Subject: Palletizing robot for the end of filling lines

We supply handling equipment to builders of filling lines, who put it at the end of their lines under their own name. They keep asking for a palletizing robot arm that arrives complete with its gripper. We expect to take 300 a year.

It lifts two filled containers at a time off a conveyor, where they stand 290 mm apart, and stacks them on a pallet. A container weighs up to 65 kg and has a round neck of 44 mm with a collar above it. It must stay upright all the way. The robot also fetches the empty pallets, which are 800 mm wide (EN 13698-1).

We need a rating of 180 kg at the tool flange, gripper included, and a reach of 3,150 mm from the turning axis to the flange's centre. At 2 m from that axis the flange must work from 0.6 m to 2.8 m above the floor. The arm turns a full 180° to either side, and the load at least 270° to either side. The main axes run at 130°/s and the load turns at 300°/s. The flange follows ISO 9409-1-160, because some customers fit grippers of their own.

The foot may cover 1.5 by 1.5 m of floor. Everything together may weigh 2,600 kg at most, for the floors it stands on. Fitters move the robot with a fork truck whose forks are 150 mm wide and 60 mm thick.

Halls are washed down and run from 0 to 50 °C. Drives, joints and electrical spaces must be sealed to IP67. Our control cabinet feeds 400 V three-phase drives and 24 V. The average draw may be 3.2 kW. Air is at 6 bar. If power or air fails, the arm must stay where it is and nothing may drop.

We want eight million cycles before any main part is replaced.

## Design

**What 3,150 mm does to the shoulder**

The load stays upright, so three positions and one turn about the vertical are enough. I need four driven axes, not six.

I put the shoulder 300 mm out from the turning axis and 800 mm above the base. The lower arm is 1,280 mm, the upper arm 1,350 mm, and the flange sits 260 mm out from the wrist pivot and 247 mm under it. With the lower arm 80° forward and the upper arm 10° below level, the reach is 300 + 1,261 + 1,329 + 260 = 3,150 mm.

Bolted straight to the floor, this arm can't put the flange at 2.8 m at a radius of 2 m. The wrist would be 2.25 m above the shoulder and 1.44 m out, a distance of 2.67 m, and the links add up to 2.63 m. So the robot stands on a pedestal 1,150 mm high. Both heights at 2 m then fall inside the axis ranges.

About 540 kg hangs on the elbow with a full gripper. That is 540 × 9.81 × 1.28 = 6,800 N m on axis 2, and the lower arm's own weight brings it to about 7,800. The upper arm needs about 3,900 N m to hold it level.

The obvious place for the third drive is the elbow. It would add about 80 kg there, or 1,000 N m. It would also react on the lower arm, so axis 2 would carry 7,800 + 3,900 + 1,000 = 12,700 N m. I put that drive at the shoulder instead, opposite the second one. A 435 mm crank and a rear rod turn the upper arm by an equal tail, and its moment goes straight into the frame.

Both shoulder drives are 29 N m servo motors on cycloidal reducers of 192.75 to 1. At 85% efficiency they give 29 × 192.75 × 0.85 = 4,750 N m, and the reducer allows 12,250 at peak. At 130°/s the motor runs at 4,180 rpm of its 4,500.

Axis 3 is covered. Axis 2 is not, so it needs help. A counterweight 0.6 m behind the shoulder would need over 800 kg to help as much as the springs below, which takes the machine to about 3,000 kg and past the limit. I use a spring balancer on trunnions, pulling a pin 180 mm from the axis. Its three nested springs have 134 N/mm together and pull with 7.5 to 33 kN. At 45° forward it gives 17 kN × 0.157 m = 2,700 N m against a load of 5,500. The most it leaves the motor anywhere is about 2,950 N m.

**Keeping the flange level**

Two levelling rods and a triangle at the elbow weigh over 110 kg, more than a tilt drive at the wrist, and I still choose them. They hold the flange parallel to the base with no control at all, also when a brake is released by hand. With the heads turned outward, the load's moment about the wrist is about 850 N m. The upper rod's lever shrinks to 131 mm when the upper arm points 20° up, so the rod carries 6.5 kN. The lower rod's shrinks to 111 mm with the lower arm 42° back, which makes 7.7 kN, so both must bear 15.4 kN in a hard stop.

**A full turn, with the cables inside**

The waist reducer is hollow, and a guide tube of 80 mm bore carries the harness up the axis. A 20-tooth pinion on the motor drives an 80-tooth gear, for about 145 to 1. That gives about 3,550 N m rated and 9,800 at peak. With about 4,000 kg m² at full reach, the arm is at speed in about 0.9 s.

A fixed stop would cost the width of stop and dog, about 8° of the turn. So the dog pushes a slider 33 mm either way in the base, and the turn ends about 1° past 180°. Polyurethane buffers stand here and at both ends of axes 2 and 3.

The leads lie loose over 650 mm in the waist to take the twist. They run on inside both arms, with clamps at both sides of each joint. Air and fieldbus cross axis 4 in a rotary union, so nothing winds up there and ±300° is free.

**Iron, aluminium and plate**

At 300 a year, sand casting suits the base, frame, arms, crank, rods and triangle. They are hollow or bossed shapes that would take long welds, and ductile iron gives both stiffness and sound threads. The nominal wall is 14 mm in the lower arm and 11 mm in the upper. Cores need openings, and the lower arm is open in front where the upper arm folds in. Its side walls thicken to about 35 mm and more there, because every waist start twists it. The wrist housing is A356 aluminium, since each kilogram there costs 13 N m at axis 2 and again at axis 3.

The arm's pins and shafts are turned from 42CrMo4. Elbow and wrist run on opposed tapered rollers of 65 mm bore. The forked rod ends and the wrist's lever run on sealed roller bearings of 50 mm bore, and the triangle on pairs of tapered rollers of the same bore.

The pedestal is welded from 8 mm plate on a 1,300 mm foot with twelve M24 anchors. Its four seats are faced after welding, because the base would otherwise be pulled out of flat. Four cast fork pockets have openings of 242 by 80 mm.

**Necks and pallets**

Squeezing a container by its body needs 65 × 9.81 × 2 / (2 × 0.2) = 3.2 kN on each side in a hard stop. A 63 mm air gripper gives 1.75 kN. So two jaws close round the neck, under the collar, and the container hangs on them by shape. A closing spring and a non-return valve keep them shut without air.

Four hooks on two swinging shafts take the pallet. A spring-extended bolt locks each pair until the opening air draws it. The deck and side plates are aluminium.

**Assembly and service**

The pedestal comes first, then base, waist reducer, frame and waist motor. Lower arm and crank go in between the cheeks as one, followed by their reducers and motors from outside. Upper arm and rear rod follow, then the balancer, closed under a press. The wrist is built on a bench, then the levelling linkage, gripper and harness go on. Both shoulder motors come off from outside. Grease nipples serve most pivots, and a 10 mm pin through reamed holes sets each axis to its reference.

**Check against the email**

- 180 kg at the flange: met for holding, with 2,950 and 3,900 N m against 4,750 rated. Not shown for the lower arm until its corners are thickened, nor for the motors over a full cycle at 50 °C, which has to be worked out.
- Two containers of 65 kg within that rating: missed. The gripper weighs about 66 kg, which leaves 114 kg. The torques above include the 16 kg excess, but the rating doesn't. So the arm must be rated for 66 + 130 = 196 kg, and the life of its reducers and bearings worked out again with that.
- Containers 290 mm apart and upright: met. The heads stand 290 mm apart, and the linkage keeps the flange level in every pose. The pads fit the 44 mm neck, and open they pass a collar of up to 59 mm. I ask the buyer for its size; a wider one needs more stroke.
- Pallets 800 mm wide: to be tested. The hooks then stand about 16.5° open, and their bolts stop them at 18.5°, which leaves about 10 mm a side. A stop at 17° would leave only 2 mm, and hooks held wider by a pallet off centre stay unbolted. At 20° a pallet pushed to one side would slip off the tips on the other; at 18.5° about 15 mm of them stays under it.
- Reach 3,150 mm: met, with nothing to spare.
- 0.6 to 2.8 m at a radius of 2 m: met, with axis 2 at 79° and 5°, and axis 3 at 82° and 8°.
- Turns: met, ±180° and ±300°.
- Speeds: to be tested. At 4,180 rpm the shoulder motors already make 84 × 4.18 = 351 V of the 400, which leaves little for torque. What is left has to be worked out; if it falls short, they need a winding with fewer volts per 1,000 rpm. Axis 4's motor runs at 50 × 81 = 4,050 rpm of its 4,500. The main reducers turn at 130 / 6 = 22 rpm, about the most that their size allows.
- ISO 9409-1-160: met, with eleven M12 on a 160 mm circle, a 100 mm pilot, and a dowel in the twelfth place of the circle.
- Foot: met, 1,300 mm square. About 1.4 m up, the fork pockets overhang it, to 1,550 mm across.
- Mass: met by the sum of the pieces, about 2,300 kg of the 2,600, to be weighed. I budget 2,100 kg, so that is overrun, and the thicker corners come on top.
- Forks: met for their section only. The pockets lie far apart, so the forks must spread to about 1,340 mm over their outsides, which needs a wide carriage. I ask the buyer whether the truck has one; if not, the pockets must move closer together.
- Holding without power or air: met on the arm, where each shoulder brake holds 50 × 192.75 = 9,600 N m against 3,900 at most. The gripper's springs and valve are to be tested.
- IP67 and 0 to 50 °C: to be tested. The pivot caps close metal to metal without a gasket, and I watch those first. They go on with flange sealant, renewed each time a cap comes off.
- 3.2 kW average: to be measured on a real cycle.
- Eight million cycles: to be tested. I estimate ten million for the springs, whose outer one sees about 750 MPa at the end of the range. Before that test, the reducers' and bearings' life must be worked out for 196 kg and the lower arm's corners thickened.

Four weak spots remain.

1. Near the fold limit, crank and rod are only 16° apart. Peak torque would put 12,250 / (0.435 × sin 16°) = 102 kN into the rear rod, whose bow lies about 188 mm off the line of its pins. That is about 280 MPa, close to yield, so the controller halves axis 3's peak while crank and rod are less than 30° apart. The motor then puts at most 56 kN into the rod there, or about 155 MPa. The controller can't halve the brake: if it closes there at speed, it can put up to 9,600 / (0.435 × sin 16°) = 80 kN into the rod, or about 220 MPa, which is still below yield.
2. I estimate ±165 MPa at the corners of the lower arm's opening at the waist's peak, against a fatigue limit of about 180. It needs strain gauges. A crack there could bring the load down, so the corners must be thickened until the estimate is 180 / 1.5 = 120 MPa, which adds load on axis 2. The model that follows has neither these thicker corners nor closer fork pockets nor the stronger waist stop of point 4, and its life isn't worked out for 196 kg; the corners, the stop and the rating hold up its release.
3. The lower arm's foot and the upper arm's two right hubs are thick where no riser can stand. The first castings get an ultrasonic test. If it finds shrinkage, the moulds need chills there.
4. The buffers bear the drives' peak torque, at 10 and 16 MPa, but after a hit at speed they are renewed. At full speed and reach the waist brings ½ × 4,000 × 2.27² = 10,300 J, and its buffer has 22 mm of stroke. That is about 470 kN, more than the dog's four M12 screws can bear. This stop needs a longer stroke and a stronger dog before release, and axes 2 and 3 the same sum.

design.py (build123d, millimetres) builds the pieces and their assembly, and ends with product, the parts list, where each made piece names the folder of its shop programs. Its other words: bodies: what moves as one, the first standing still; joins: how the copies of a body hold; joints: a tree, each at 0 in the pose drawn; stops: copies that meet at the end of a range; loops: pins that close a linkage; couples: gears, screws, belts and cables; followers: pushed along until they touch; springs: their two ends; order: each copy with the way it comes from, and how far; show: about six seconds of the product at work; stands: false if it is held, hung or bolted down; mounted: what a wall, door or bench holds; pushed: stays until it is moved on; yearly: how many are made in a year; spec: the ratings, loads, sizes and flows of such a product; drives: what moves each axis; tools: tool points with their payload; unit: two parts of one bought reducer or screw; harnesses: wires and cables with their ends, holds and runs, cut to length; tolerances: datums, sizes and fits that matter, by piece. Part 1 of 5:

FILE: design.py
"""Four-axis palletizing robot, 180 kg at 3,150 mm, on a pedestal, with a two-head gripper."""

import contextlib
import functools
import math
from dataclasses import dataclass

from build123d import *


# ---- Axes. The base has its connectors toward +x; every link has x along it and y to the robot's left.
PEDESTAL_H = 1150  # foot of the pedestal
SHOULDER_X, SHOULDER_Z = 300, 800
LOWER_ARM, UPPER_ARM = 1280, 1350
WRIST_X, WRIST_DROP = 260, 247
CRANK, TAIL_ANGLE = 435, 174  # crank and tail are equal; the tail's angle from the upper arm
REAR_LEG, REAR_LEG_ANGLE = 340, 151  # legs of the elbow triangle
FRONT_LEG, FRONT_LEG_ANGLE = 460, 36.5
A1, A2, A3, A4 = -70, -27.5, 9, 17
RANGES = {"axis 1": (-180, 180), "axis 2": (-42, 85), "axis 3": (-20, 120), "axis 4": (-300, 300)}
FOLD, DAMPER_H = 68, 26  # axis 3 leads axis 2 by this angle at most; height of the damper between them
OVERRUN, ARM_BUFFER, WAIST_BUFFER = 1.5, (60, 70, 44), (62, 46, 44)  # from the end of a range to its buffer; width, height, length
BUFFER_FOOT = 8  # under a buffer's screw
GAUGE_POSE, GAUGE_D = {"axis 2": -20, "axis 3": 0}, 10  # a pin through reamed holes masters these axes here, and axes 1 and 4 at 0

# ---- Shop sizes
DRAFT = math.tan(math.radians(1.2))
STOCK = 4  # on the machined faces of castings
PLATE_BREAK, RIM_BREAK = 0.5, 1  # chamfers on the cut edges of large plates, and round the milled bosses of castings
RIM_DROP = 1.8  # the chamfer runs on so far down, for a boss that is cast off its place
PITCH = {3: 0.5, 4: 0.7, 5: 0.8, 6: 1, 8: 1.25, 10: 1.5, 12: 1.75, 16: 2, 20: 2.5, 24: 3}
CLEAR = {3: 3.4, 4: 4.5, 5: 5.5, 6: 6.6, 8: 9, 10: 11, 12: 13.5, 16: 17.5, 20: 22}
SUNK_HEAD = 2.24  # ISO 10642: the head over the thread
SLIP, PILOT_PLAY, PRESS = 0.05, 0.22, 0.06  # off a shaft, off the pilot of a cover, onto a shaft
CLOSE = 0.02  # off the pilots that centre a motor on its reducer (H7/h6)
SHRINK = 0.09  # onto the large shafts, which go in chilled
TIGHT, SNUG = 0.05, 0.02  # off the seat of a bearing's outer ring: about P7, and about M7
JOURNAL = 0.01  # onto the seat of its inner ring (k5)

# ---- Pivots (bore, outside, width)
MAIN_BEARING, MAIN_SEAL, MAIN_NUT = (65, 100, 23), (75, 90, 8), (65, 85, 14.6)  # 32013 X, GUK 13
LINK_BEARING, LINK_SEAL, LINK_NUT = (50, 80, 20), (56, 72, 8), (50, 70, 12.9)  # 32010 X, GUK 10
LINK_SHIM = (73, 79.8, 1)  # peeled to set the preload
ROD_BEARING = (50, 80, 40)  # SL04 5010 PP
NEEDLE_BEARING = (40, 62, 22)  # NA 4908 2RS
THRUST_WASHER, THRUST_PLAY = (32, 54, 1.5), 0.2  # ISO 6525, at the end of each trunnion pin
EYE_BEARING = (40, 80, 28)  # BS2-2208-2RS
CRANK_BEARING, CRANK_FLOAT = (55, 100, 31), 2  # BS2-2211-2RS; its outer ring slides in the lower arm
EAR_T, EAR_LIP, EAR_GAP = 62, 17, 5  # ears of the elbow and the wrist
SHAFT_D, SHAFT_GRIP = 70, 70  # seat of their shafts in the upper arm
MAIN_CAP_D, MAIN_CAP_PCD, CAP_T = 140, 122, 8
EYE_R, EYE_W = 58, 56  # rod eyes
FORK_EAR_D = 2 * EYE_R - 2  # the bosses on the forks of frame and crank
FORK_GAP, FORK_W, FORK_BORE = 64, 148, 60
CAP_D, CAP_PCD = 112, 97
BOSS_W, BOSS_LIP, LINK_GAP = 90, 12, 4  # bosses of the levelling linkage
LEVER_BOSS_W = 70  # on the wrist's lever, whose cap passes beside the upper arm
SEAL_SHOULDER = 3.5
ELBOW_Y, WRIST_Y = 95, 103  # half widths of the upper arm's ends
WRIST_SIDE = WRIST_Y + EAR_GAP + EAR_T
ELBOW_SIDE = ELBOW_Y + EAR_GAP + EAR_T
UPPER_ROD_Y = WRIST_SIDE + LINK_GAP + EYE_W / 2
TRIANGLE_Y = UPPER_ROD_Y + EYE_W / 2 + LINK_GAP + BOSS_W / 2
LOWER_ROD_Y = TRIANGLE_Y + BOSS_W / 2 + LINK_GAP + EYE_W / 2
REAR_ROD_Y = -135

# ---- Pedestal and base
TOP_PLATE, TOP_T, TOP_STOCK = 730, 23, 2  # its four seats are faced flat after welding
FOOT_PLATE, FOOT_T = 1300, 20
WALL_T, WALL_TOP, WALL_FOOT = 8, 298, 550  # half widths of the pyramid
BASE_HALF, BASE_T = 356, 48
BASE_BOLT = (268, 325)  # two M20 at each corner
DRUM_D, DRUM_H = 562, 130
POCKET_X, POCKET_Y, POCKET_T, POCKET_PITCH = 200, 328, 60, 40
BOX_X0, BOX_X1, BOX_HALF, BOX_H = 385, 540, 132, 356  # connector box

# ---- Waist: hollow cycloidal reducer with a centre gear
WAIST_PILOT, WAIST_BODY_D, WAIST_FLANGE_T, WAIST_PCD, WAIST_SCREWS = 440, 440, 30, 516, 24
WAIST_TOP, CARRIER_D, CARRIER_PCD, CARRIER_PILOT = 305, 456, 410, 300
CARRIER_HOLES, CARRIER_START, CARRIER_SPARE = 20, 16, (2, 10, 14, 16)  # the spare ones lie under walls of the frame and the pinion
FLOOR_D, FLOOR_Z, TUB_R, TUB_WALL, TUB_TOP = 736, 338, 285, 20, 600
MODULE, GEAR_TEETH, PINION_TEETH, GEAR_W = 3, 80, 20, 26
GEAR_DISTANCE = MODULE * (GEAR_TEETH + PINION_TEETH) / 2
WAIST_MOTOR_ANGLE, WAIST_MOTOR_Z = 268, 376  # the crank's fork comes down behind this motor's end cap
GEAR_Z, GEAR_ROOF = 317, 348
TUBE_D, TUBE_BORE = 90, 80
STOP_X, STOP_Z, STOP_T, STOP_FLOOR = 441, 327, 25, 305  # the sliding stop that lets the waist pass 180 degrees
STOP_WAY, STOP_BLOCK = (70, 224), 70  # its way in the base, and its length along it
DOG_NOSE, STOP_NOSE = (397, 24), (372, 30)  # radius and width; their flanks overlap by 25
WAIST_RATIO, SHOULDER_RATIO, WRIST_RATIO = 37.34, 192.75, 81

# ---- Shoulder
HUB_LEFT, HUB_RIGHT, FOOT_RIGHT = 135, -170, -100  # faces of the lower arm and the crank
CHEEK_R, CHEEK_IN, CHEEK_SEAT, CHEEK_OUT, MOTOR_OUT = 190, 15, 77, 130, 200  # from the hub's face
REDUCER_PILOT, REDUCER_D, REDUCER_PCD, REDUCER_FLANGE_T, REDUCER_SCREWS = 275, 325, 301, 28, 24
HUB_PCD, HUB_SCREWS, HUB_PILOT, CARRIER_L = 196, 18, 100, 110
PLATE_D, PLATE_T, PLATE_PILOT, PLATE_PCD, PLATE_SCREWS = 372, 20, 328, 350, 12
BUFFER_R, BUFFER_WALL, BUFFER_YS = 193, 40, (-69, -138)  # a wall under the axis carries the buffers of the lower arm and the crank
GAUGE_R, GAUGE_ANGLE, WAIST_GAUGE_R = 200, 222, 338

# ---- Balancer
TRUNNION_X, TRUNNION_Z, BALANCER_Y = -300, 775, 100
BALANCER_D, BALANCER_BORE, BALANCER_REAR, BALANCER_FRONT = 264, 232, 312, 180
CRADLE_HALF, CRADLE_T = 147, 45
TRUNNION_CAP_D, TRUNNION_PCD = 156, 138
BALANCER_ARM, BALANCER_ANGLE = 180, 92  # its pin on the lower arm
LID_T, LID_BOSS, LID_PCD, LID_SPIGOT, ROD_D = 26, 96, 290, 8, 40
ROD_BUSH, ROD_WIPER = (40, 50, 80), (40, 50, 7)
ROD_EYE_L, PISTON_Z, PISTON_T = 138, -678, 20  # from the pin
SPRINGS, SPRING_FREE = ((24, 214, 6.5), (18, 158, 9.5), (13, 114, 13.5)), 490  # wire, outside, active coils: 134 N/mm, 7.5 to 33 kN
SPRING_WIRE = "60SiCrV7, hardened and tempered to 1860 MPa"  # EN 10089
SPRING_NAMES, SPRING_STEP = ("Outer spring", "Middle spring", "Inner spring"), 4  # each is centred by a step of the piston and a recess of the lid; the middle one is left-hand

# ---- Wrist
WRIST_SEAT, WRIST_MOTOR_Z = -176, -105
WRIST_PILOT, WRIST_REDUCER_D, WRIST_PCD, WRIST_SCREWS = 160, 190, 175, 16
FLANGE_D, FLANGE_T, FLANGE_PCD, FLANGE_PILOT, FLANGE_HUB_PCD = 200, 30, 160, 100, 72  # ISO 9409-1-160-11-M12
TOOL_DOWEL_D = 12  # it stands in the twelfth place of that circle

# ---- Gripper, from the flange's face
DECK_Z, DECK_T, DECK_X, DECK_Y = -137, 15, 290, 395
HOOK_X, HOOK_Z, HOOK_SHAFT_D, HOOK_YS, HOOK_T = 365, -147, 25, (200, -100), 12
SIDE_T, SIDE_SCREWS, SIDE_PCD = 12, (-240, -80, 80, 240), 58
HOOK_BEARING = (20, 42, 12)  # 6004
HEADS, POST_R, POST_D = ((145, 187), (-145, 187)), 104, 14
MOUNT_H, HEAD_PLATE_Z, HEAD_PLATE_T, RING_Z, RING_D, RING_H = 40, -345, 10, -467, 246, 50
RING_BUSH, RING_POST_D, RING_POST_ANGLE = (14, 18, 22), 13, 42  # the rings float, so that the hooks reach a pallet
MOUNT_SOCKET = 26  # the depth of a post in its mount
JAW_X, JAW_STROKE, JAW_T, JAW_DROP = 44, 16, 12, 66
NECK_D, NECK_SQUEEZE = 44, 2  # the container's neck, and the stroke that a jaw has left on it
LOCK_D, LOCK_H, LOCK_STROKE, LOCK_REACH = 16, 40, 34, 45  # the bolts that keep the hooks shut
LOCK_ANGLE, SECTOR_R = 18.5, 70  # a hook's sector lands on its bolt at this opening
TIE_ROD_D, TIE_ROD_AT = 12, (16, -160)
GUARD_R, GUARD_T, GUARD_Z, GUARD_H, GUARD_ARC = 290, 3, -12, 70, (50, 220)
GUARD_POSTS, SHEET_T, BRACKET_T = (58, 135, 212), 3, 5
UNION_BORE, UNION_D, UNION_H, TORQUE_PIN_R = 184, 244, 56, 108  # rotary feed-through
UNION_SCREWS, UNION_GRIP = (0, 180), 22  # two radial screws drive its rotor

# ---- Cable clamps (bore); they stand on M8 studs, but those inside the arms are screwed on from outside
CLAMPS, CLAMP_H, CLAMP_STUD = {"Trunk clamp": 29, "Arm clamp": 15, "Inside clamp": 15, "Branch clamp": 13, "Hose clamp": 6}, 30, 12
TRANSIT = (CLAMPS["Trunk clamp"], 68, 40)  # the split seal round the harness


@dataclass(frozen=True)
class Motor:
    """Catalogue sizes of a flange-mounted servo motor."""

    square: float
    length: float
    spigot: float
    pcd: float
    screw: int
    shaft: float
    shaft_length: float
    flange: float
    key: tuple  # DIN 6885: its width, and its height over the shaft


MAIN_MOTOR = Motor(180, 245, 114.3, 200, 12, 32, 55, 20, (10, 3))
WRIST_MOTOR = Motor(130, 190, 110, 145, 8, 22, 45, 14, (6, 2.5))
X, Y, Z = Vector(1, 0, 0), Vector(0, 1, 0), Vector(0, 0, 1)


def swing(length, angle):
    """A point in the plane of the arms, at an angle above +x."""
    return Vector(length * math.cos(math.radians(angle)), 0, length * math.sin(math.radians(angle)))


def polar(radius, angle, z=0):
    return Vector(radius * math.cos(math.radians(angle)), radius * math.sin(math.radians(angle)), z)


SHOULDER = Vector(SHOULDER_X, 0, SHOULDER_Z)
TRUNNION = Vector(TRUNNION_X, BALANCER_Y, TRUNNION_Z)
REAR_PIN, FRONT_PIN = swing(REAR_LEG, REAR_LEG_ANGLE), swing(FRONT_LEG, FRONT_LEG_ANGLE)
TAIL_PIN = swing(CRANK, TAIL_ANGLE) + Y * REAR_ROD_Y
CRANK_PIN = Vector(CRANK, REAR_ROD_Y, 0)
LUG_PIN = SHOULDER + REAR_PIN + Y * LOWER_ROD_Y
BALANCER_PIN = swing(BALANCER_ARM, BALANCER_ANGLE) + Y * BALANCER_Y


# ---------------------------------------------------------------- Outlines and bodies


def facing(at, up, turn=0):
    """The plane through a point that looks along up."""
    up = Vector(up)
    return Plane(Plane(at, x_dir=Y if abs(up.X) > 0.9 else X - up * up.X, z_dir=up).location * Rot(0, 0, turn))


def moved(plane, x=0, y=0, z=0):
    return Plane(plane.location * Pos(x, y, z))


def bolt_circle(plane, pcd, count, start=0):
    return [moved(plane, *polar(pcd / 2, start + 360 * k / count)) for k in range(count)]


def belt(circles, grow=0):
    """The outline that runs anticlockwise round circles (x, y, r); a negative radius is a hollow bend."""
    rings = [(Vector(x, y), r + grow) for x, y, r in circles]
    normals = []
    for (a, ra), (b, rb) in zip(rings, rings[1:] + rings[:1]):
        way, lean = (b - a).normalized(), (ra - rb) / (b - a).length
        normals.append(way * lean + Vector(way.Y, -way.X) * math.sqrt(1 - lean**2))
    edges = []
    for k, (centre, r) in enumerate(rings):
        come, go, (following, r_next) = normals[k - 1], normals[k], rings[(k + 1) % len(rings)]
        start, sense = math.degrees(math.atan2(come.Y, come.X)), math.copysign(1, r)
        sweep = sense * (sense * (math.degrees(math.atan2(go.Y, go.X)) - start) % 360)
        edges.append(Edge.make_three_point_arc(centre + come * r, centre + polar(r, start + sweep / 2), centre + go * r))
        edges.append(Edge.make_line(centre + go * r, following + go * r_next))
    return Wire(edges)


def corners(points):
    """The circles of an anticlockwise polygon whose corners (x, y, r) are rounded."""
    circles = []
    for k, (x, y, r) in enumerate(points):
        here = Vector(x, y)
        back, on = ((Vector(*p[:2]) - here).normalized() for p in (points[k - 1], points[(k + 1) % len(points)]))
        centre = here + (back + on) * (r / abs(on.cross(back).Z))
        circles.append((centre.X, centre.Y, math.copysign(r, on.cross(back).Z)))
    return circles


def oblong(x0, x1, y0, y1, r):
    return corners([(x0, y0, r), (x1, y0, r), (x1, y1, r), (x0, y1, r)])


def across(axis, at):
    """The sketch plane across an axis: its coordinates are (y, z), (x, z) or (x, y)."""
    return {"x": Plane.YZ.offset(at), "y": Plane.XZ.offset(-at), "z": Plane.XY.offset(at)}[axis]


def round_ends(solid, axis, levels, radius):
    k = "xyz".index(axis)
    rims = [e for e in solid.edges() if any(all(abs(tuple(e @ t)[k] - v) < 1e-4 for t in (0, 0.5, 1)) for v in levels)]
    return solid.fillet(radius, rims) if radius else solid


def prism(circles, start, end, edge=0, axis="y"):
    """An outline extruded along an axis, with rounded rims."""
    solid = Solid.extrude(across(axis, start) * Face(belt(circles)), {"x": X, "y": Y, "z": Z}[axis] * (end - start))
    return round_ends(solid, axis, (start, end), edge)


def slab(circles, start, end, edge=0, axis="y", parting=0, draft=DRAFT):
    """The same with draft: the outline holds furthest from the parting and grows toward it."""
    levels = sorted({start, end, min(max(parting, min(start, end)), max(start, end))})
    far = max(abs(v - parting) for v in levels)
    wires = [across(axis, v) * belt(circles, (far - abs(v - parting)) * draft) for v in levels]
    return round_ends(Solid.make_loft(wires, ruled=True), axis, [v for v in (start, end) if v != parting], edge)


def spun(profile, plane=Plane.XY):
    """A profile of points (r, z) or (r, z, fillet), revolved about a plane's z."""
    face = Face(Wire.make_polygon([(p[0], 0, p[1]) for p in profile]))
    for r, z, radius in (p for p in profile if len(p) == 3 and p[2]):
        face = face.fillet_2d(radius, [face.vertices().sort_by_distance((r, 0, z))[0]])
    return plane.location * Solid.revolve(face, 360, Axis.Z)


def boss(plane, d, depth, edge=4, draft=DRAFT, foot=0):
    """A drafted round boss whose face is the plane."""
    return spun([(0, 0), (d / 2, 0, edge), (d / 2 + depth * draft, -depth, foot), (0, -depth)], plane)


def barrel(plane, d, width, edge=4):
    """A round boss that has its draft to both sides of the plane."""
    half = width / 2
    return spun([(0, half), (d / 2, half, edge), (d / 2 + half * DRAFT, 0), (d / 2, -half, edge), (0, -half)], plane)


def eased(rows, step):
    """Rows at even steps on curves that pass through the given ones without overshoot."""
    rates = [[(v - u) / (b[0] - a[0]) for u, v in zip(a, b)] for a, b in zip(rows, rows[1:])]
    inner = [[2 * p * q / (p + q) if p * q > 0 else 0 for p, q in zip(a, b)] for a, b in zip(rates, rates[1:])]
    slopes, count, out = [rates[0], *inner, rates[-1]], round((rows[-1][0] - rows[0][0]) / step), []
    for i in range(count + 1):
        x = rows[0][0] + (rows[-1][0] - rows[0][0]) * i / count
        k = max(j for j in range(len(rows) - 1) if rows[j][0] <= x)
        h = rows[k + 1][0] - rows[k][0]
        t = (x - rows[k][0]) / h
        weights = ((1 + 2 * t) * (1 - t) ** 2, t * t * (3 - 2 * t), t * (1 - t) ** 2 * h, t * t * (t - 1) * h)
        out.append([sum(w * v for w, v in zip(weights, four)) for four in zip(rows[k], rows[k + 1], slopes[k], slopes[k + 1])])
    return out


def beam(rows, corner, wall=0, step=45):
    """A smooth box section along x through rows (x, y0, y1, z0, z1), drafted from its middle; with wall, the room inside it."""
    wires = []
    for x, y0, y1, z0, z1 in eased(rows, step):
        y0, y1, z0, z1 = y0 + wall, y1 - wall, z0 + wall, z1 - wall
        ridge, drop = min(max(0, (2 * y0 + y1) / 3), (y0 + 2 * y1) / 3), (y1 - y0) * 0.6 * DRAFT
        points = [(ridge, z0), (y1, z0 + drop), (y1, z1 - drop), (ridge, z1), (y0, z1 - drop), (y0, z0 + drop)]
        wires.append(across("x", x) * belt(corners([(y, z, 400 if y == ridge else corner) for y, z in points])))
    return Solid.make_loft(wires)


def stepped(outside, inside=(), start=0, lead=0.8):
    """The half section of a turned piece from steps (diameter, length) along z, with a lead-in on every outer corner."""

    def flank(steps, sense):
        points, z = [], start
        for k, (d, length) in enumerate(steps):
            r = d / 2
            free = [d > 0 and (not 0 <= j < len(steps) or sense * (d - steps[j][0]) > 3 * lead) for j in (k - 1, k + 1)]
            points += [(r - sense * lead, z), (r, z + lead)] if free[0] else [(r, z)]
            z += length
            points += [(r, z - lead), (r - sense * lead, z)] if free[1] else [(r, z)]
        return points

    return flank(outside, 1) + flank(inside or [(0, sum(length for _, length in outside))], -1)[::-1]


def turned(profile):
    with BuildPart() as piece:
        with BuildSketch(Plane.XZ):
            Polygon(*profile, align=None)
        revolve(axis=Axis.Z)
    return piece.part


def ring(bore, outside, width, start=0, lead=0.5):
    return turned(stepped([(outside, width)], [(bore, width)], start, lead))


# ---------------------------------------------------------------- Machined features; each lies under its plane


@dataclass
class Spot:
    """A round milled face: all that stands over the plane goes. Its edge is broken if rim gives the diameter of its boss, or sunk the depth of its seat."""

    name: str
    plane: Plane
    d: float
    height: float = STOCK + 2
    rim: float = 0
    sunk: float = 0

    def solids(self):
        if self.sunk:
            r = self.d / 2
            return [spun([(0, 0), (r, 0), (r, self.sunk - RIM_BREAK), (r + 2 * RIM_BREAK, self.sunk + RIM_BREAK), (0, self.sunk + RIM_BREAK)], self.plane)]
        if not self.rim:
            return [Solid.make_cylinder(self.d / 2, self.height, self.plane)]
        r = self.rim / 2 - RIM_BREAK
        return [spun([(0, 0), (r, 0), (r + RIM_DROP, -RIM_DROP), (r + 2 * RIM_DROP, 0), (self.d / 2, 0), (self.d / 2, self.height), (0, self.height)], self.plane)]


@dataclass
class Flat:
    """An oblong milled face: all that stands over the plane goes."""

    name: str
    plane: Plane
    length: float
    width: float
    height: float = STOCK + 2
    corner: float = 10

    def solids(self):
        x, y = self.length / 2, self.width / 2
        return [self.plane.location * prism(oblong(-x, x, -y, y, self.corner), 0, self.height, axis="z")]


@dataclass
class Spigot:
    """A milled face round a pilot that is left standing on it."""

    name: str
    plane: Plane
    pilot: float
    d: float
    height: float

    def solids(self):
        r, top = self.pilot / 2, self.height
        return [spun([(r, 0), (self.d / 2, 0), (self.d / 2, top + 1), (r - 2, top + 1), (r, top - 1)], self.plane)]


@dataclass
class Seat:
    """A milled bore or recess; a fit is finished to H7 and has a lead-in, as has an open recess."""

    name: str
    plane: Plane
    d: float
    depth: float
    fit: bool = True
    open: bool = False

    def solids(self):
        r = self.d / 2
        mouth = [(r + 1, 0), (r, -1)] if self.fit or self.open else [(r, 0)]
        return [spun([(0, 0), *mouth, (r, -self.depth), (0, -self.depth)], self.plane)]


@dataclass
class Drilled:
    """Plain holes, with the drill's point under their depth."""

    name: str
    planes: list
    d: float
    depth: float
    reamed: bool = False
    point: float = 140
    countersink: float = 0

    def solids(self):
        r = self.d / 2
        mouth = [(self.countersink / 2, 0), (r, r - self.countersink / 2)] if self.countersink else [(r, 0)]
        return [spun([(0, 0), *mouth, (r, -self.depth), (0, -self.depth - r / math.tan(math.radians(self.point / 2)))], p) for p in self.planes]


@dataclass
class Tapped:
    """Threaded holes, drilled three pitches deeper than they are tapped."""

    name: str
    planes: list
    d: int
    depth: float
    fine: float = 0
    countersink: float = 0

    @property
    def pitch(self):
        return self.fine or PITCH[self.d]

    def solids(self):
        r, core, floor = self.d / 2, (self.d - self.pitch) / 2, self.depth + 3 * self.pitch
        point = floor + core * math.tan(math.radians(20))
        mouth = [(self.countersink / 2, 0), (r, r - self.countersink / 2)] if self.countersink else [(r, 0)]
        return [spun([(0, 0), *mouth, (r, -self.depth), (core, -self.depth), (core, -floor), (0, -point)], p) for p in self.planes]


def machined(blank, features):
    with BuildPart() as piece:
        add(blank)
        for feature in features:
            add(feature.solids(), mode=Mode.SUBTRACT, clean=False)
    return piece.part


def threads(features):
    return [
        {"male": False, "d": f.d, "pitch": f.pitch, "from": p.origin, "to": p.origin - p.z_dir * f.depth}
        for f in features if isinstance(f, Tapped) for p in f.planes
    ]


def male(d, start, end, pitch=0):
    return [{"male": True, "d": d, "pitch": pitch or PITCH[d], "from": [0, 0, start], "to": [0, 0, end]}]


def main_cap_screws(face):
    return bolt_circle(face, MAIN_CAP_PCD, 4, 20)


def cap_screws(face):
    return bolt_circle(face, CAP_PCD, 4, 30)


def ear_cuts(face, d, rim=0):
    """An ear of the elbow or the wrist: bearing from outside, seal against a shoulder in the lip behind it."""
    return [
        Spot("ear face", face, d, rim=rim),
        Seat("bearing seat", face, MAIN_BEARING[1] - TIGHT, EAR_T - EAR_LIP),
        Seat("seal seat", face.offset(EAR_LIP - EAR_T), MAIN_SEAL[1], EAR_LIP - SEAL_SHOULDER),
        Tapped("cap screws", main_cap_screws(face), 6, 14),
    ]


def link_boss_cuts(face, rim, width=BOSS_W):
    """A boss of the levelling linkage: bearings from the cap's side, seal against a shoulder in the lip."""
    return [
        Spot("boss face", face, rim + 15, rim=rim),
        Seat("bearing seat", face, LINK_BEARING[1] - TIGHT, width - BOSS_LIP),
        Seat("seal seat", face.offset(BOSS_LIP - width), LINK_SEAL[1], BOSS_LIP - SEAL_SHOULDER),
        Tapped("cap screws", cap_screws(face), 6, 14),
    ]


def fork_faces(centre):
    return [facing(centre + Y * (side * FORK_W / 2), Y * side) for side in (1, -1)]


def fork_cuts(centre, left_rim, right_rim=0):
    """Both ears of a fork, for a flanged pin and its sleeve."""
    left, right = fork_faces(centre)
    cuts = [Spot("ear face", face, 2 * EYE_R + 14, rim=rim) for face, rim in ((left, left_rim), (right, right_rim))]
    cuts += [Seat("pin bore", face, FORK_BORE, (FORK_W - FORK_GAP) / 2 + 1) for face in (left, right)]
    return cuts + [Tapped("pin screws", cap_screws(left), 6, 14)]


def outside_of(seat, wall):
    return facing(seat.offset(-wall).origin, -seat.z_dir)


def through_wall(seat, wall):
    """The hole for the screw of a cable clamp inside a casting."""
    return Drilled("cable clamp", [outside_of(seat, wall)], CLEAR[8], wall + 2)


def heel(angle, side):
    """The outline of a link's heel that lies on the front (1) or rear (-1) buffer when the link stands at an angle"""
    face = BUFFER_WALL / 2 + ARM_BUFFER[2]
    points = [(face, -100, 8), (face, -BUFFER_R - ARM_BUFFER[1] / 2, 10), (face + 40, -210, 16), (136, -10, 10)][::side]
    return corners([(*tuple(Vector(side * x, z).rotate(Axis.Z, -angle))[:2], r) for x, z, r in points])


def heels(name, zero):
    """Both heels of the link that an axis moves; zero is the link's angle when the axis stands at 0."""
    low, high = RANGES[name]
    return [heel(zero - low + OVERRUN, -1), heel(zero - high - OVERRUN, 1)]


def gauge_hole(angle, y, depth, centre=Vector()):
    """For the pin that masters axes 2 and 3, in a piece that then stands at an angle."""
    return Drilled("gauge pin", [facing(centre + swing(GAUGE_R, GAUGE_ANGLE - angle) + Y * y, -Y)], GAUGE_D, depth, reamed=True)


def grease_way(mouth, length, countersink=0):
    """A way into a gear room, shut by a taper plug."""
    return [Tapped("plug", [mouth], 12, 12, 1.5, countersink), Drilled("grease way", [mouth], 8, length, point=118)]


def cored(centre, d, y0, y1):
    """The core of a bore along y, with stock left in it."""
    return Solid.make_cylinder(d / 2 - STOCK, y1 - y0, facing((centre.X, y0, centre.Z), Y))


# ---------------------------------------------------------------- Base

BASE_BOLTS = [Vector(sx * a, sy * b) for a, b in (BASE_BOLT, BASE_BOLT[::-1]) for sx in (1, -1) for sy in (1, -1)]
BASE_DOWELS = [Vector(-270, -270), Vector(270, 270)]
BASE_BOLT_SEAT, BASE_RELIEF = 36, 4
BASE_PADS = [facing((sx * 285, sy * 285, 0), -Z) for sx in (1, -1) for sy in (1, -1)]
POCKET_PLACES = [Pos(sx * POCKET_X, sy * POCKET_Y, BASE_T) * Rot(0, 0, sy * 90) for sy in (-1, 1) for sx in (-1, 1)]
WAIST_SEAT = facing((0, 0, DRUM_H), Z)
TUBE_SEAT, TUBE_FLANGE_D, TUBE_PCD = facing((0, 0, 104), Z), 130, 112
WAIST_DRAIN = facing((0, DRUM_D / 2 + 1, 111), Y)
BOX_FACE = facing((BOX_X1, 0, 185), X)
STOP_SEAT, STOP_COVER = facing((STOP_X, 0, STOP_FLOOR), Z), facing((STOP_X + 4, 0, BOX_H), Z)
STOP_COVER_SCREWS = [(x, y) for x in (-28, 28) for y in (-120, 120)]
BULKHEAD, BULKHEAD_T = facing((342, 0, 56), X), 24  # shuts the connector box off from the open cable way
FLOOR_CLAMP = facing((500, -80, BASE_RELIEF), -Z, 90)
BOX_SCREWS = [(x, y) for x in (-116, 0, 116) for y in (-114, 0, 114) if x or y]
BASE_EARTH = facing((480, 84, 170), X)  # a bare spot face on a lug


def base_body():
    """The base's outside; it is parted at its underside, from which the foot pads stand out."""
    half, bay = BASE_HALF, BASE_HALF - 26
    end = [(half, 38 - half, 12), (half, -215, 25), (bay, -165, 25), (bay, -75, 25), (half, -35, 20)]
    end += [(x, -y, r) for x, y, r in end[::-1]]
    flank = [(half - 38, half, 12), (140, half, 25), (95, bay, 25)]
    flank += [(-x, y, r) for x, y, r in flank[::-1]]
    with BuildPart() as body:
        add(slab(corners([(s * x, s * y, r) for s in (1, -1) for x, y, r in end + flank]), BASE_RELIEF, BASE_T - 1, 5, "z", BASE_RELIEF))
        for side in (1, -1):
            tray = corners([(x, side * y, r) for x, y, r in [(-316, 40, 8), (-200, 40, 8), (-200, 232, 8), (-316, 205, 12)][::side]])
            add(slab(tray, BASE_T - 20, BASE_T + 1, 4, "z", BASE_T + 1, 0.1), mode=Mode.SUBTRACT)
            rib = prism(corners([(-310, 20, 2), (-200, 20, 2), (-200, 74, 2), (-250, 74, 12)]), -200, 200)
            add(rib & slab(oblong(-312, -196, side * 165 - 6, side * 165 + 6, 4), 10, 80, 0, "z", 10))
        add([pad.location * slab(oblong(-62, 62, -62, 62, 46), -8, STOCK, 0, "z", -8) for pad in BASE_PADS])
        add([place * slab(oblong(-30, 22, -44, 44, 12), -8, 2, 5, "z", -8) for place in POCKET_PLACES])
        add(boss(WAIST_SEAT.offset(STOCK), DRUM_D, DRUM_H - 10, 2))
        add(slab(oblong(200, BOX_X0 + 40, 8 - BOX_HALF, BOX_HALF - 8, 14), BASE_RELIEF, DRUM_H - 4, 10, "z", BASE_RELIEF))
        add(slab(oblong(296, BOX_X0 + 60, 4 - BOX_HALF, BOX_HALF - 4, 30), BASE_RELIEF, 205, 26, "z", BASE_RELIEF))
        add(slab(oblong(BOX_X0 + 10, BOX_X1 - 9, -BOX_HALF, BOX_HALF, 8), BASE_RELIEF, 318, 4, "z", BASE_RELIEF))
        add(BOX_FACE.location * prism(oblong(-127, 127, -125, 125, 10), -20, STOCK - 1, axis="z"))
        add(slab(oblong(BOX_X0, 492, 2 - BOX_HALF, BOX_HALF - 2, 12), BASE_RELIEF, BOX_H, 6, "z", BASE_RELIEF))
        x, y = (size / 2 - STOCK for size in STOP_WAY)
        add(slab(oblong(STOP_X - x, STOP_X + x, -y, y, 8), STOP_FLOOR + 3, BOX_H + 1, 0, "z", BOX_H + 1), mode=Mode.SUBTRACT)
        add(slab(oblong(BOX_X0 - 30, STOP_X, -y, y, 8), STOP_Z + 1, BOX_H + 1, 0, "z", BOX_H + 1), mode=Mode.SUBTRACT)
    return body.part


def base_room():
    """The cable way from the connector box to the axis, under a deck that carries the guide tube"""
    with BuildPart() as room:
        add(spun([(0, 14), (252, 14, 12), (252, 88, 12), (36, 88), (36, 140), (0, 140)]))
        way = [(150, 14, 10), (BOX_X1 - 22, 14, 10), (BOX_X1 - 22, 85, 3), (BOX_X1 + 70, 85, 10), (BOX_X1 + 70, 285, 10),
               (BOX_X0 + 12, 285, 10), (BOX_X0 + 12, 190, 15), (312, 190, 20),
               (312, 88, 15), (150, 88, 10)]
        add(prism(corners(way), -102, 102, 8))
        add(spun([(TRANSIT[1] / 2, 0), (220, 0), (220, BULKHEAD_T), (TRANSIT[1] / 2, BULKHEAD_T)], BULKHEAD.offset(-BULKHEAD_T / 2)), mode=Mode.SUBTRACT)
        add(BASE_EARTH.location * prism(oblong(-14, 40, -14, 14, 10), -26, 3, 2, "z"), mode=Mode.SUBTRACT)
    return room.part


def base_well():
    return spun([(0, 108), (WAIST_PILOT / 2 - STOCK - 1, 108, 4), (WAIST_PILOT / 2 - STOCK, DRUM_H + 10), (0, DRUM_H + 10)])


def base_cuts():
    pockets = [Plane(place * Pos(0, y, 0)) for place in POCKET_PLACES for y in (-POCKET_PITCH / 2, POCKET_PITCH / 2)]
    return [
        *[Flat("foot pad", pad, 132, 132) for pad in BASE_PADS],
        Drilled("guide pins", [facing(p, -Z) for p in BASE_DOWELS], 16.1, 22, reamed=True, point=118),
        Drilled("drains", bolt_circle(facing((0, 0, BASE_RELIEF), -Z), 340, 4, 45), 10, 14),
        Spot("reducer face", WAIST_SEAT, DRUM_D + 8, rim=DRUM_D),
        Seat("reducer pilot", WAIST_SEAT, WAIST_PILOT, 14),
        Spot("tube face", TUBE_SEAT, TUBE_FLANGE_D + 6),
        Seat("tube pilot", TUBE_SEAT, TUBE_D, 17),
        Tapped("reducer screws", bolt_circle(WAIST_SEAT, WAIST_PCD, WAIST_SCREWS, 7.5), 12, 28),
        Tapped("tube screws", bolt_circle(TUBE_SEAT, TUBE_PCD, 4, 45), 6, 10),
        *[Seat("bolt seat", facing(p + Z * (BASE_T - 1), Z), 38, BASE_T - BASE_BOLT_SEAT - 1, fit=False, open=True) for p in BASE_BOLTS],
        Drilled("foot bolts", [facing(p + Z * BASE_BOLT_SEAT, Z) for p in BASE_BOLTS], CLEAR[20], BASE_BOLT_SEAT + 1),
        *[Flat("fork pocket seat", Plane(place * Pos(-4, 0, 0)), 60, 96) for place in POCKET_PLACES],
        Tapped("fork pocket screws", pockets, 16, 30),
        Flat("way of the stop dog", facing((BOX_X0 + 10, 0, STOP_Z - 2), Z), 60, STOP_WAY[1], BOX_H - STOP_Z + 3),
        Flat("way of the stop slider", STOP_SEAT, *STOP_WAY, BOX_H - STOP_FLOOR + 1),
        Tapped("stop cover screws", [moved(STOP_COVER, *p) for p in STOP_COVER_SCREWS], 6, 16),
        Drilled("stop drain", [facing((STOP_X, BOX_HALF + 1, STOP_FLOOR + 3), Y)], 8, 24, point=118),
        Drilled("gauge pin", [facing((WAIST_GAUGE_R, 0, 205), Z)], GAUGE_D, 12, reamed=True),
        Tapped("cable clamp", [FLOOR_CLAMP], 8, CLAMP_STUD + 3),
        Flat("connector face", BOX_FACE, 262, 258),
        Spot("earth face", BASE_EARTH, 24),
        Tapped("earth screw", [BASE_EARTH], 6, 16),
        *grease_way(WAIST_DRAIN, 72),
        Tapped("connector plate screws", [moved(BOX_FACE, *p) for p in BOX_SCREWS], 6, 16),
    ]


@functools.cache
def base_casting():
    with BuildPart() as casting:
        add(base_body())
        add([base_room(), base_well()], mode=Mode.SUBTRACT)
    return casting.part


def make_base():
    return machined(base_casting(), base_cuts())


POCKET_FOOT = 44
POCKET_SEATS = [facing((0, y, POCKET_FOOT), Z) for y in (-POCKET_PITCH / 2, POCKET_PITCH / 2)]


def fork_pocket_cuts():
    return [
        Flat("sole", facing((62, 0, 0), -Z), 190, 92),
        *[Spot("screw seat", seat, 32) for seat in POCKET_SEATS],
        Drilled("screw holes", [facing(seat.origin - Z * POCKET_FOOT, -Z) for seat in POCKET_SEATS], CLEAR[16], POCKET_FOOT + 3),
    ]


@functools.cache
def fork_pocket_casting():
    half = POCKET_T / 2
    outline = [(140, -2, 8), (410, 140, 20), (446, 140, 8), (446, 252, 8), (172, 252, 8), (172, 146, 20), (112, 44, 12), (100, -2, 6)]
    with BuildPart() as casting:
        add(slab(corners(outline), -half, half, 4))
        add(slab(oblong(-26, 128, -3, POCKET_FOOT + 2, 7), -41, 41, 5))
        with BuildLine(Plane.XZ) as bow:
            FilletPolyline((345, 240), (388, 402), (431, 240), radius=29)
        with BuildSketch(Plane(bow.line @ 0, z_dir=bow.line % 0)):
            Circle(12)
        sweep(path=bow.line)
        for side in (1, -1):
            top = side * (half + 1)
            add(slab(oblong(188, 430, 156, 236, 8), 0, top, parting=top, draft=0.035), mode=Mode.SUBTRACT)
            add(slab(corners([(150, 24, 6), (372, 140, 6), (198, 140, 8)]), side * 8, top, 4, parting=top, draft=0.05), mode=Mode.SUBTRACT)
        add(spun([(0, 9), (23, 9), (22, 0), (23, -9), (0, -9)], facing((245, 0, 108), Y)), mode=Mode.SUBTRACT)
    return casting.part


def make_fork_pocket():
    return machined(fork_pocket_casting(), fork_pocket_cuts())


# ---------------------------------------------------------------- Turning frame

HUB_FACES = [facing(SHOULDER + Y * HUB_LEFT, Y), facing(SHOULDER + Y * HUB_RIGHT, -Y, 180)]
CHEEK_BOSS_D = 2 * CHEEK_R - 4
TRUNNION_FACES = [facing(TRUNNION + Y * (side * (CRADLE_HALF + CRADLE_T)), Y * side) for side in (1, -1)]
WAIST_MOTOR_SEAT = facing(polar(GEAR_DISTANCE, WAIST_MOTOR_ANGLE, WAIST_MOTOR_Z), Z, WAIST_MOTOR_ANGLE)
WAIST_FILL = facing(polar(112, 131, WAIST_MOTOR_Z - 8), Z)
BUFFER_SEATS = [facing(SHOULDER + Vector(side * BUFFER_WALL / 2, y, -BUFFER_R), X * side) for side in (1, -1) for y in BUFFER_YS]
FRAME_SOLE = facing((0, 0, WAIST_TOP), -Z)
FRAME_SCREWS = [p for k, p in enumerate(bolt_circle(Plane.XY.offset(FLOOR_Z), CARRIER_PCD, CARRIER_HOLES, CARRIER_START)) if k not in CARRIER_SPARE]
POINTER_SEAT = Plane(polar(FLOOR_D / 2, 97, 313), x_dir=Z, z_dir=polar(1, 97))
FRAME_PADS = [facing((x, 296, z), Y) for x in (74, -154) for z in (540, 632)]
FRAME_EYES = [facing((-116, 270, 792 + 19 * DRAFT), Vector(0, DRAFT, 1).normalized()), facing((-440, -68, 606), Z)]

BRACKET_FACE, BRACKET_SCREWS = facing((-352, TRUNNION_FACES[1].origin.Y - 8, 650), -Y), (-20, 20)
DOG_SEAT, DOG_SCREWS = facing((345, 0, STOP_Z), Z), (-66, -26, 26, 66)
TRUNK_SEAT, TRUNK_SCREWS = facing((66, 0, WAIST_MOTOR_Z - 10), Z, 180), ((78, -16), (78, 16))
GUSSET_CLAMPS = [facing((200, y, 612), Y * math.copysign(1, y), 90) for y in (HUB_LEFT + CHEEK_OUT - 7, HUB_RIGHT - CHEEK_OUT + 7)]


def motor_screws(face, motor):
    return bolt_circle(face, motor.pcd, 4, 45)


def outrigger():
    """The bracket that carries the lower levelling rod's fork beside the left cheek."""
    with BuildPart() as bracket:
        add(slab([(LUG_PIN.X, LUG_PIN.Z, EYE_R), (-52, 850, 14), (-52, 680, 14), (74, 680, 14), (74, 860, 14)], 0, 470))
        tip = LOWER_ROD_Y + FORK_W / 2 - 2
        front = [(-20, 640, 5), (300, 668, 30), (350, 690, 60), (462, 775, 70), (tip, 896, 60), (tip, 1060, 5), (-20, 1060, 5)]
        add(prism(corners(front), -100, 120, axis="x"), mode=Mode.INTERSECT)
        hollow = [(300, 640, 4), (500, 640, 10), (500, 900, 10), (406, 890, 12), (372, 856, 10), (320, 783, -68), (322, 708, 5), (308, 684, -18)]
        add(slab(corners([(-40, 640, 8), (62, 640, 8), (62, 860, 20), (40, 930, 8), (-30, 930, 8), (-40, 850, 20)]), 300, 480, parting=480, draft=0.035)
            & prism(hollow, -80, 100, axis="x"), mode=Mode.SUBTRACT)
        add(prism(corners([(290, 650, 5), (490, 650, 5), (490, 915, 5), (412, 856, 20), (412, 765, 40), (318, 712, 40)]), -100, -20, axis="x"), mode=Mode.SUBTRACT)
        add(boss(fork_faces(LUG_PIN)[0].offset(STOCK), FORK_EAR_D, 10, 3))
    return bracket.part


@functools.cache
def frame_body():
    """The frame's outside; it is parted at y = 0."""
    cheek = (SHOULDER_X, SHOULDER_Z, CHEEK_R)
    left, right = BALANCER_Y + CRADLE_HALF + CRADLE_T, BALANCER_Y - CRADLE_HALF - CRADLE_T
    pad = (TRUNNION_X, TRUNNION_Z, 84)
    with BuildPart() as body:
        add(spun([(0, WAIST_TOP - STOCK), (232, WAIST_TOP - STOCK), (236, WAIST_TOP + 2), (FLOOR_D / 2, WAIST_TOP + 2), (FLOOR_D / 2, 319), (FLOOR_D / 2 - 4, 323),
                  (324, 326), (316, FLOOR_Z - 2), (TUB_R + 6, FLOOR_Z - 1), (TUB_R, FLOOR_Z + 6), (TUB_R, 700), (0, 700)]))  # bevels for the skirt's blends
        add(slab(oblong(-400, 400, 668, 720, 5), 300, 0, parting=300), mode=Mode.SUBTRACT)
        add(slab([cheek, (70, 880, -40), (-60, 782, 10), (-60, 660, 10), (110, 430, 20)], 0, HUB_LEFT + CHEEK_OUT - 6, 8))
        add(boss(HUB_FACES[0].offset(CHEEK_OUT + STOCK), CHEEK_BOSS_D, 40, 0))
        add(slab([cheek, (110, 620, 20), (110, 430, 20)], 0, HUB_RIGHT - CHEEK_OUT + 6, 8))
        add(boss(HUB_FACES[1].offset(CHEEK_OUT + STOCK), CHEEK_BOSS_D, 40, 0))
        add(slab(oblong(-394, -130, 470, 696, 8), 0, left - 4) & prism(corners([(-10, 486, 4), (left - 6, 494, 172), (left - 6, 720, 4), (-10, 720, 4)]), -420, -100, axis="x"))
        add(slab([pad, (-380, 800, 12), (-380, 690, 12), (-222, 690, 12), (-222, 770, 12)], 0, left + STOCK, 4))
        add([slab(oblong(-240, -40, 686, 792, 12), 0, left - 3, 6), slab(oblong(-150, 74, 640, 700, 8), 0, left - 26), slab(oblong(-46, 70, 640, 700, 8), 0, TUB_R + 2)])
        add(slab([pad, (-400, 634, -20), (-462, 600, 8), (-452, 562, 18), (-270, 372, 14), (-232, 372, 14)], 0, right - STOCK, 4))
        add(outrigger())
        add(slab(corners([(190, 500, 6), (272, 500, 10), (324, 545, 16), (324, 600, 6), (190, 600, 6)]), 0, HUB_RIGHT - 30, 4))  # under the buffers' wall
        add(boss(facing((-177, 238, 478), Y), 20, 30, 3))
        add(spun([(0, 317), (11, 328), (0, 328)], facing((-WAIST_GAUGE_R, 0, 0), Z)), mode=Mode.SUBTRACT)  # a funnel leads the gauge pin in
        add(BRACKET_FACE.location * slab(oblong(-16, 16, -32, 32, 8), -8, 3, 0, "z", -8))
        add(DOG_SEAT.location * slab(oblong(-17, 13, -80, 80, 6), -10, 0, 0, "z", -10))
        add(prism(corners([(right + 40, 380, 8), (10, 380, 8), (10, 490, 8), (right + 40, 490, 8)]), -470, -292, axis="x"), mode=Mode.SUBTRACT)
        add(slab(oblong(-150, -40, 716, 790, 6), 0, 380) & prism(corners([(-160, 270, 2), (-50, 270, 2), (-50, 380, 2), (-62, 380, 2), (-74, 287, 62), (-160, 286, 2)]), 700, 810, axis="z"))
        for face in FRAME_PADS:
            add(boss(face.offset(2), 54, 100, 5, 0.06))
        for x, low in ((74, 334), (-154, 540), (-45, 334)):
            add(slab(oblong(x - 7, x + 7, low, 660 if x == -45 else 632, 6), 200, 291, 5, draft=0.05))
    return body.part


def gear_house():
    """What stands on the frame's floor: the roof of the gear room and the motor's pad."""
    with BuildPart() as house:
        add(spun([(0, 320), (172, 320), (169, WAIST_MOTOR_Z - 15), (162, WAIST_MOTOR_Z - 8), (0, WAIST_MOTOR_Z - 8)]))
        add(WAIST_MOTOR_SEAT.location * slab(oblong(-84, 84, -84, 84, 13), -50, STOCK, 0, "z", -50))
    return house.part


@functools.cache
def frame_room():
    """The cored inside of the frame: tub, window, cradle and the gap between the cheeks."""
    inner, left, right = TUB_R - TUB_WALL, BALANCER_Y + CRADLE_HALF, BALANCER_Y - CRADLE_HALF
    gap = [(-520, right, 5), (-208, right, 4), (-208, -100, 4), (-520, -100, 5), (-520, -340, 5), (100, -340, 5), (100, HUB_RIGHT - CHEEK_IN, 10),
           (560, HUB_RIGHT - CHEEK_IN, 5), (560, HUB_LEFT + CHEEK_IN, 5), (104, HUB_LEFT + CHEEK_IN, 12), (98, left, 16), (-520, left, 5)]
    with BuildPart() as room:
        add(spun([(0, FLOOR_Z + 2), (inner - 6, FLOOR_Z + 2), (inner, FLOOR_Z + 8), (inner, TUB_TOP + 2), (0, TUB_TOP + 2)]))
        add(Rot(0, 0, 131) * prism(oblong(-140, 140, FLOOR_Z + 4, 450, 12), 150, 400, axis="x"))
        add(gear_house(), mode=Mode.SUBTRACT)
        add(prism(corners(gap), TUB_TOP, 1100, axis="z"))
        add(prism(corners([(right, 512, 12), (left, 512, 135), (left, 720, 4), (right, 720, 4)]), -520, -60, axis="x"))
        add(prism(corners([(128, 462, 14), (300, 592, 14), (128, 592, 14)]), -330, 330))
        add(prism(corners([(200, 728, 12), (310, 728, 55), (368, 783, 34), (310, 838, 55), (200, 838, 12)]), -42, 64, 10, "x"))
        for face in HUB_FACES:
            add(spun([(0, 0), (145, 0), (145, CHEEK_SEAT - 34), (REDUCER_PILOT / 2 - STOCK, CHEEK_SEAT - 30), (REDUCER_PILOT / 2 - STOCK, CHEEK_SEAT + STOCK),
                      (PLATE_PILOT / 2 - STOCK, CHEEK_SEAT + STOCK), (PLATE_PILOT / 2 - STOCK, CHEEK_OUT + 50), (0, CHEEK_OUT + 50)], face))
        relief = corners([(120, 580, 8), (306, 580, 8), (330, 626, 8), (190, 650, 200), (120, 760, 8)])
        add(prism(relief, HUB_RIGHT - CHEEK_SEAT - 6, HUB_LEFT + CHEEK_SEAT + 6, 6))
        top, low = (SHOULDER_Z - BUFFER_R + side * (ARM_BUFFER[1] / 2 + 2) for side in (1, -1))
        add(prism(oblong(180, 440, low - 8, 630, 6), HUB_RIGHT - 10, -26, 4))
        add(prism(oblong(SHOULDER_X - BUFFER_WALL / 2, SHOULDER_X + BUFFER_WALL / 2, low - 30, top, 3), HUB_RIGHT - CHEEK_SEAT - 20, -10), mode=Mode.SUBTRACT)
        add(spun([(0, 250), (134, 250), (134, GEAR_ROOF - 4), (130, GEAR_ROOF), (36, GEAR_ROOF), (36, 380), (0, 380)]))
    return room.part


def lug_room():
    return prism(oblong(-110, 130, LUG_PIN.Z - EYE_R - 10, 1080, 10), LOWER_ROD_Y - FORK_GAP / 2, LOWER_ROD_Y + FORK_GAP / 2, 6)


def lug_relief():
    return prism(oblong(-110, 102, 862, 1080, 24), 200, LOWER_ROD_Y - FORK_W / 2 - STOCK, 20)

def frame_cuts():
    cuts = [
        Spot("sole", FRAME_SOLE, 480),
        Seat("carrier pilot", FRAME_SOLE, CARRIER_PILOT, 10),
        Seat("tube seal seat", facing((0, 0, GEAR_ROOF), -Z), 110, 12),
        Seat("tube bore", facing((0, 0, GEAR_ROOF + 12), -Z), TUBE_D + 6, 18, fit=False),
        Flat("waist motor face", WAIST_MOTOR_SEAT, 172, 172),
        Seat("waist motor pilot", WAIST_MOTOR_SEAT, MAIN_MOTOR.spigot, 10),
        Seat("pinion room", WAIST_MOTOR_SEAT.offset(-10), 76, 52, fit=False),
        Tapped("waist motor screws", motor_screws(WAIST_MOTOR_SEAT, MAIN_MOTOR), MAIN_MOTOR.screw, 18),
        Tapped("fill plug", [WAIST_FILL], 12, 18, fine=1.5),
        Tapped("buffers", BUFFER_SEATS[:2], 10, BUFFER_WALL + 4),
        Drilled("gauge pin", [facing((-WAIST_GAUGE_R, 0, WAIST_TOP + 2), -Z)], GAUGE_D, 22, reamed=True, countersink=GAUGE_D + 2 * RIM_BREAK),
        *[Spot("screw seat", seat, 26, WAIST_MOTOR_Z - FLOOR_Z + 6) for seat in FRAME_SCREWS],
        Drilled("carrier screws", FRAME_SCREWS, CLEAR[16], FLOOR_Z - WAIST_TOP + 1),
        Spot("eye bolt seat", FRAME_EYES[1], 42, 12),
        Tapped("eye bolts", FRAME_EYES, 20, 33),
        *[Spot("pad", pad, 60) for pad in FRAME_PADS],
        Tapped("pad threads", FRAME_PADS, 12, 20, countersink=13),
        *fork_cuts(LUG_PIN, FORK_EAR_D),
        Tapped("stop dog screws", [facing((DOG_SEAT.origin.X, y, WAIST_TOP + 2), -Z) for y in DOG_SCREWS], 12, 24),
        Flat("trunk bracket seat", moved(TRUNK_SEAT, -52), 120, 68),
        Tapped("trunk bracket screws", [moved(TRUNK_SEAT, -along, side) for along, side in TRUNK_SCREWS], 8, 18),
        *[cut for seat in GUSSET_CLAMPS for cut in (Spot("clamp seat", seat, 24), Tapped("cable clamp", [seat], 8, CLAMP_STUD + 3))],
        Tapped("bracket screws", [moved(BRACKET_FACE, 0, y) for y in BRACKET_SCREWS], 6, 16),
        Tapped("pointer screw", [POINTER_SEAT], 4, 9),
    ]
    for hub in HUB_FACES:
        face, seat = hub.offset(CHEEK_OUT), hub.offset(CHEEK_SEAT)
        cuts += [
            Spot("cheek face", face, CHEEK_BOSS_D + 8),
            Seat("motor plate pilot", face, PLATE_PILOT, CHEEK_OUT - CHEEK_SEAT),
            Seat("reducer pilot", seat, REDUCER_PILOT, 35),
            Tapped("reducer screws", bolt_circle(seat, REDUCER_PCD, REDUCER_SCREWS, 7.5), 12, 20),
            Tapped("motor plate screws", bolt_circle(face, PLATE_PCD, PLATE_SCREWS, 15), 8, 18),
        ]
    cuts.append(gauge_hole(0, HUB_RIGHT - CHEEK_OUT + 6, 45, SHOULDER))
    for face in TRUNNION_FACES:
        cuts += [
            Spot("trunnion face", face, TRUNNION_CAP_D + 6),
            Seat("trunnion bore", face, FORK_BORE, CRADLE_T + 1),
            Tapped("trunnion screws", bolt_circle(face, TRUNNION_PCD, 4, 45), 8, 18),
        ]
    return cuts


@functools.cache
def frame_casting():
    with BuildPart() as casting:
        add(frame_body())
        add([frame_room(), lug_room(), lug_relief()], mode=Mode.SUBTRACT)
    return casting.part


def make_frame():
    return machined(frame_casting(), frame_cuts())


PLATE_H, PLATE_LEDGE = MOTOR_OUT - CHEEK_OUT, 7  # toe clamps hold it by a ledge behind the joint face
PLATE_FACE_D = 240
OIL_PLUGS = bolt_circle(facing((0, 0, PLATE_T), Z), 296, 2, 90)


def motor_plate_cuts():
    top, rim = facing((0, 0, PLATE_H), Z), facing((0, 0, PLATE_T - 5), Z)
    screws = bolt_circle(rim, PLATE_PCD, PLATE_SCREWS, 15)
    return [
        Spot("motor face", top, PLATE_FACE_D + 10, rim=PLATE_FACE_D),
        Seat("mouth of the pilot", top, MAIN_MOTOR.spigot + 1.2, 0.8, fit=False),
        Tapped("motor screws", motor_screws(top, MAIN_MOTOR), MAIN_MOTOR.screw, 23),
        *[Spot("screw seat", seat, 17, 8, sunk=6) for seat in screws],
        Drilled("screw holes", screws, CLEAR[8], PLATE_T - 4),
        *[Spot("plug seat", seat, 22) for seat in OIL_PLUGS],
        Tapped("fill and drain", OIL_PLUGS, 12, 25, fine=1.5),
        Spigot("spigot and joint face", facing((0, 0, 0), -Z), PLATE_PILOT - CLOSE, PLATE_D + 10, 8),
        Seat("motor pilot", facing((0, 0, 36), -Z), MAIN_MOTOR.spigot, PLATE_H - 36.6),  # in one clamping with the spigot
    ]


@functools.cache
def motor_plate_casting():
    r, spigot, top = PLATE_D / 2, PLATE_PILOT / 2, PLATE_H + STOCK
    with BuildPart() as casting:
        add(spun([(52, 36), (96, 36, 10), (118, 0, 10), (spigot - 8, 0, 2), (spigot - 7, -8), (spigot + STOCK, -8), (spigot + STOCK + 1, -STOCK), (r - 5, -STOCK),
                  (r - 4.7, PLATE_LEDGE), (r, PLATE_LEDGE), (r - 1, PLATE_T + 1, 3), (134, PLATE_T + 1, 6), (PLATE_FACE_D / 2 - 1, top, 3), (53, top)]))
    return casting.part


def make_motor_plate():
    return machined(motor_plate_casting(), motor_plate_cuts())


# ---------------------------------------------------------------- Lower arm and crank (z points to the rear)

LOWER_WALL = 14
LOWER_ROWS = [
    (0, -94, 125, -134, 122), (170, -94, 126, -140, 98), (225, -102, 127, -140, 72), (290, -146, 128, -140, 57),
    (345, -146, 128, -138, 50), (410, -130, 129, -137, 44), (455, -130, 130, -136, 44), (520, -134, 130, -135, 52),
    (790, -128, 128, -132, 48), (860, -132, 128, -132, 35), (1020, -136, 136, -130, 35), (1120, -142, 150, -122, 42),
    (1200, -157, 157, -100, 68), (1270, -157, 157, -86, 86),
]
LOWER_ROOM = [  # both side walls thicken where the front opens for the upper arm
    (140, -48, 70, -125, 60), (200, -70, 95, -135, 66), (300, -140, 126, -138, 52), (410, -128, 128, -136, 43), (520, -132, 128, -135, 50),
    (790, -127, 127, -131, 46), (860, -128, 127, -131, 34), (930, -104, 104, -130, 34), (1060, -100, 100, -126, 34), (1170, -96, 96, -110, 36),
]
ELBOW = Vector(LOWER_ARM, 0, 0)
ELBOW_FACES = [facing(ELBOW + Y * (side * ELBOW_SIDE), Y * side) for side in (1, -1)]
LOWER_HUB, LOWER_FOOT = facing((0, HUB_LEFT, 0), Y), facing((0, FOOT_RIGHT, 0), -Y)
FOOT_BOSS_D, FOOT_GAP, LUG_GAP = 284, (-38, 60), 42
DAMPER_SEATS = [facing((265, y, 72), Z) for y in (66, -80)]
ARM_EYE = facing((1000, -116, -4), Z)
LOWER_CLAMPS = [(facing((250, 10, -121), Z), 16), (facing((1064, -18, 18), -Z), 16)]  # inside
BALANCER_PIN_FACE = facing((BALANCER_PIN.X, FOOT_GAP[1], BALANCER_PIN.Z), -Y)
BALANCER_PIN_PCD = 62
ELBOW_NIPPLES = [facing(ELBOW + Vector(0, side * (ELBOW_SIDE - 14), 93), Z) for side in (1, -1)]


@functools.cache
def lower_arm_body():
    with BuildPart() as body:
        add(beam(LOWER_ROWS, 16))
        add(slab([(0, 0, 150), (BALANCER_PIN.X, BALANCER_PIN.Z, 46)], 0, HUB_LEFT + STOCK, 4))
        add([slab(outline, 0, FOOT_RIGHT + 2, 4) for outline in heels("axis 2", 90)])
        add(boss(LOWER_FOOT.offset(STOCK), FOOT_BOSS_D, STOCK - FOOT_RIGHT))
        add(barrel(facing(ELBOW, Y), 190, 2 * (ELBOW_SIDE + STOCK), 10))
        add(slab(oblong(962, 1038, -3, 90, 10), -96, -170, 5, parting=-170), mode=Mode.SUBTRACT)
        add([boss(seat.offset(2), 46, 24, 4, 0.1) for seat in DAMPER_SEATS])
        add(slab(oblong(556, 664, 0, 56, 8), 42, 54, 2, "z", 42, 0.2))
    return body.part


@functools.cache
def lower_arm_room():
    half = ELBOW_Y + EAR_GAP
    with BuildPart() as room:
        add(beam(LOWER_ROOM, 12, LOWER_WALL))
        add([boss(seat, 24, 8, 2) for seat, _ in LOWER_CLAMPS], mode=Mode.SUBTRACT)
        add(prism(oblong(-220, 170, -260, 260, 20), *FOOT_GAP, 12))
        add(prism(corners([(960, -170, 20), (1440, -170, 20), (1440, 150, 20), (1130, 150, 20), (1130, -84, 24), (960, -84, 20)]), -half, half, 14))
        add(cored(ELBOW, MAIN_SEAL[1], -210, 210))
        add(cored(Vector(), 88, -150, 185))
        add(spun([(0, -64), (116, -64, 12), (116, 86, 12), (0, 86)], facing((0, 0, 0), Y)))
    return room.part


def balancer_slot():
    return prism([(-170, 160, 45), (BALANCER_PIN.X, BALANCER_PIN.Z, 60), (110, 200, 50), (0, 240, 30)], BALANCER_Y - LUG_GAP / 2, BALANCER_Y + LUG_GAP / 2, 4)


def hub_cuts(face):
    return [
        Seat("carrier pilot", face, HUB_PILOT, 10),
        Tapped("carrier screws", bolt_circle(face, HUB_PCD, HUB_SCREWS), 16, 34),
    ]
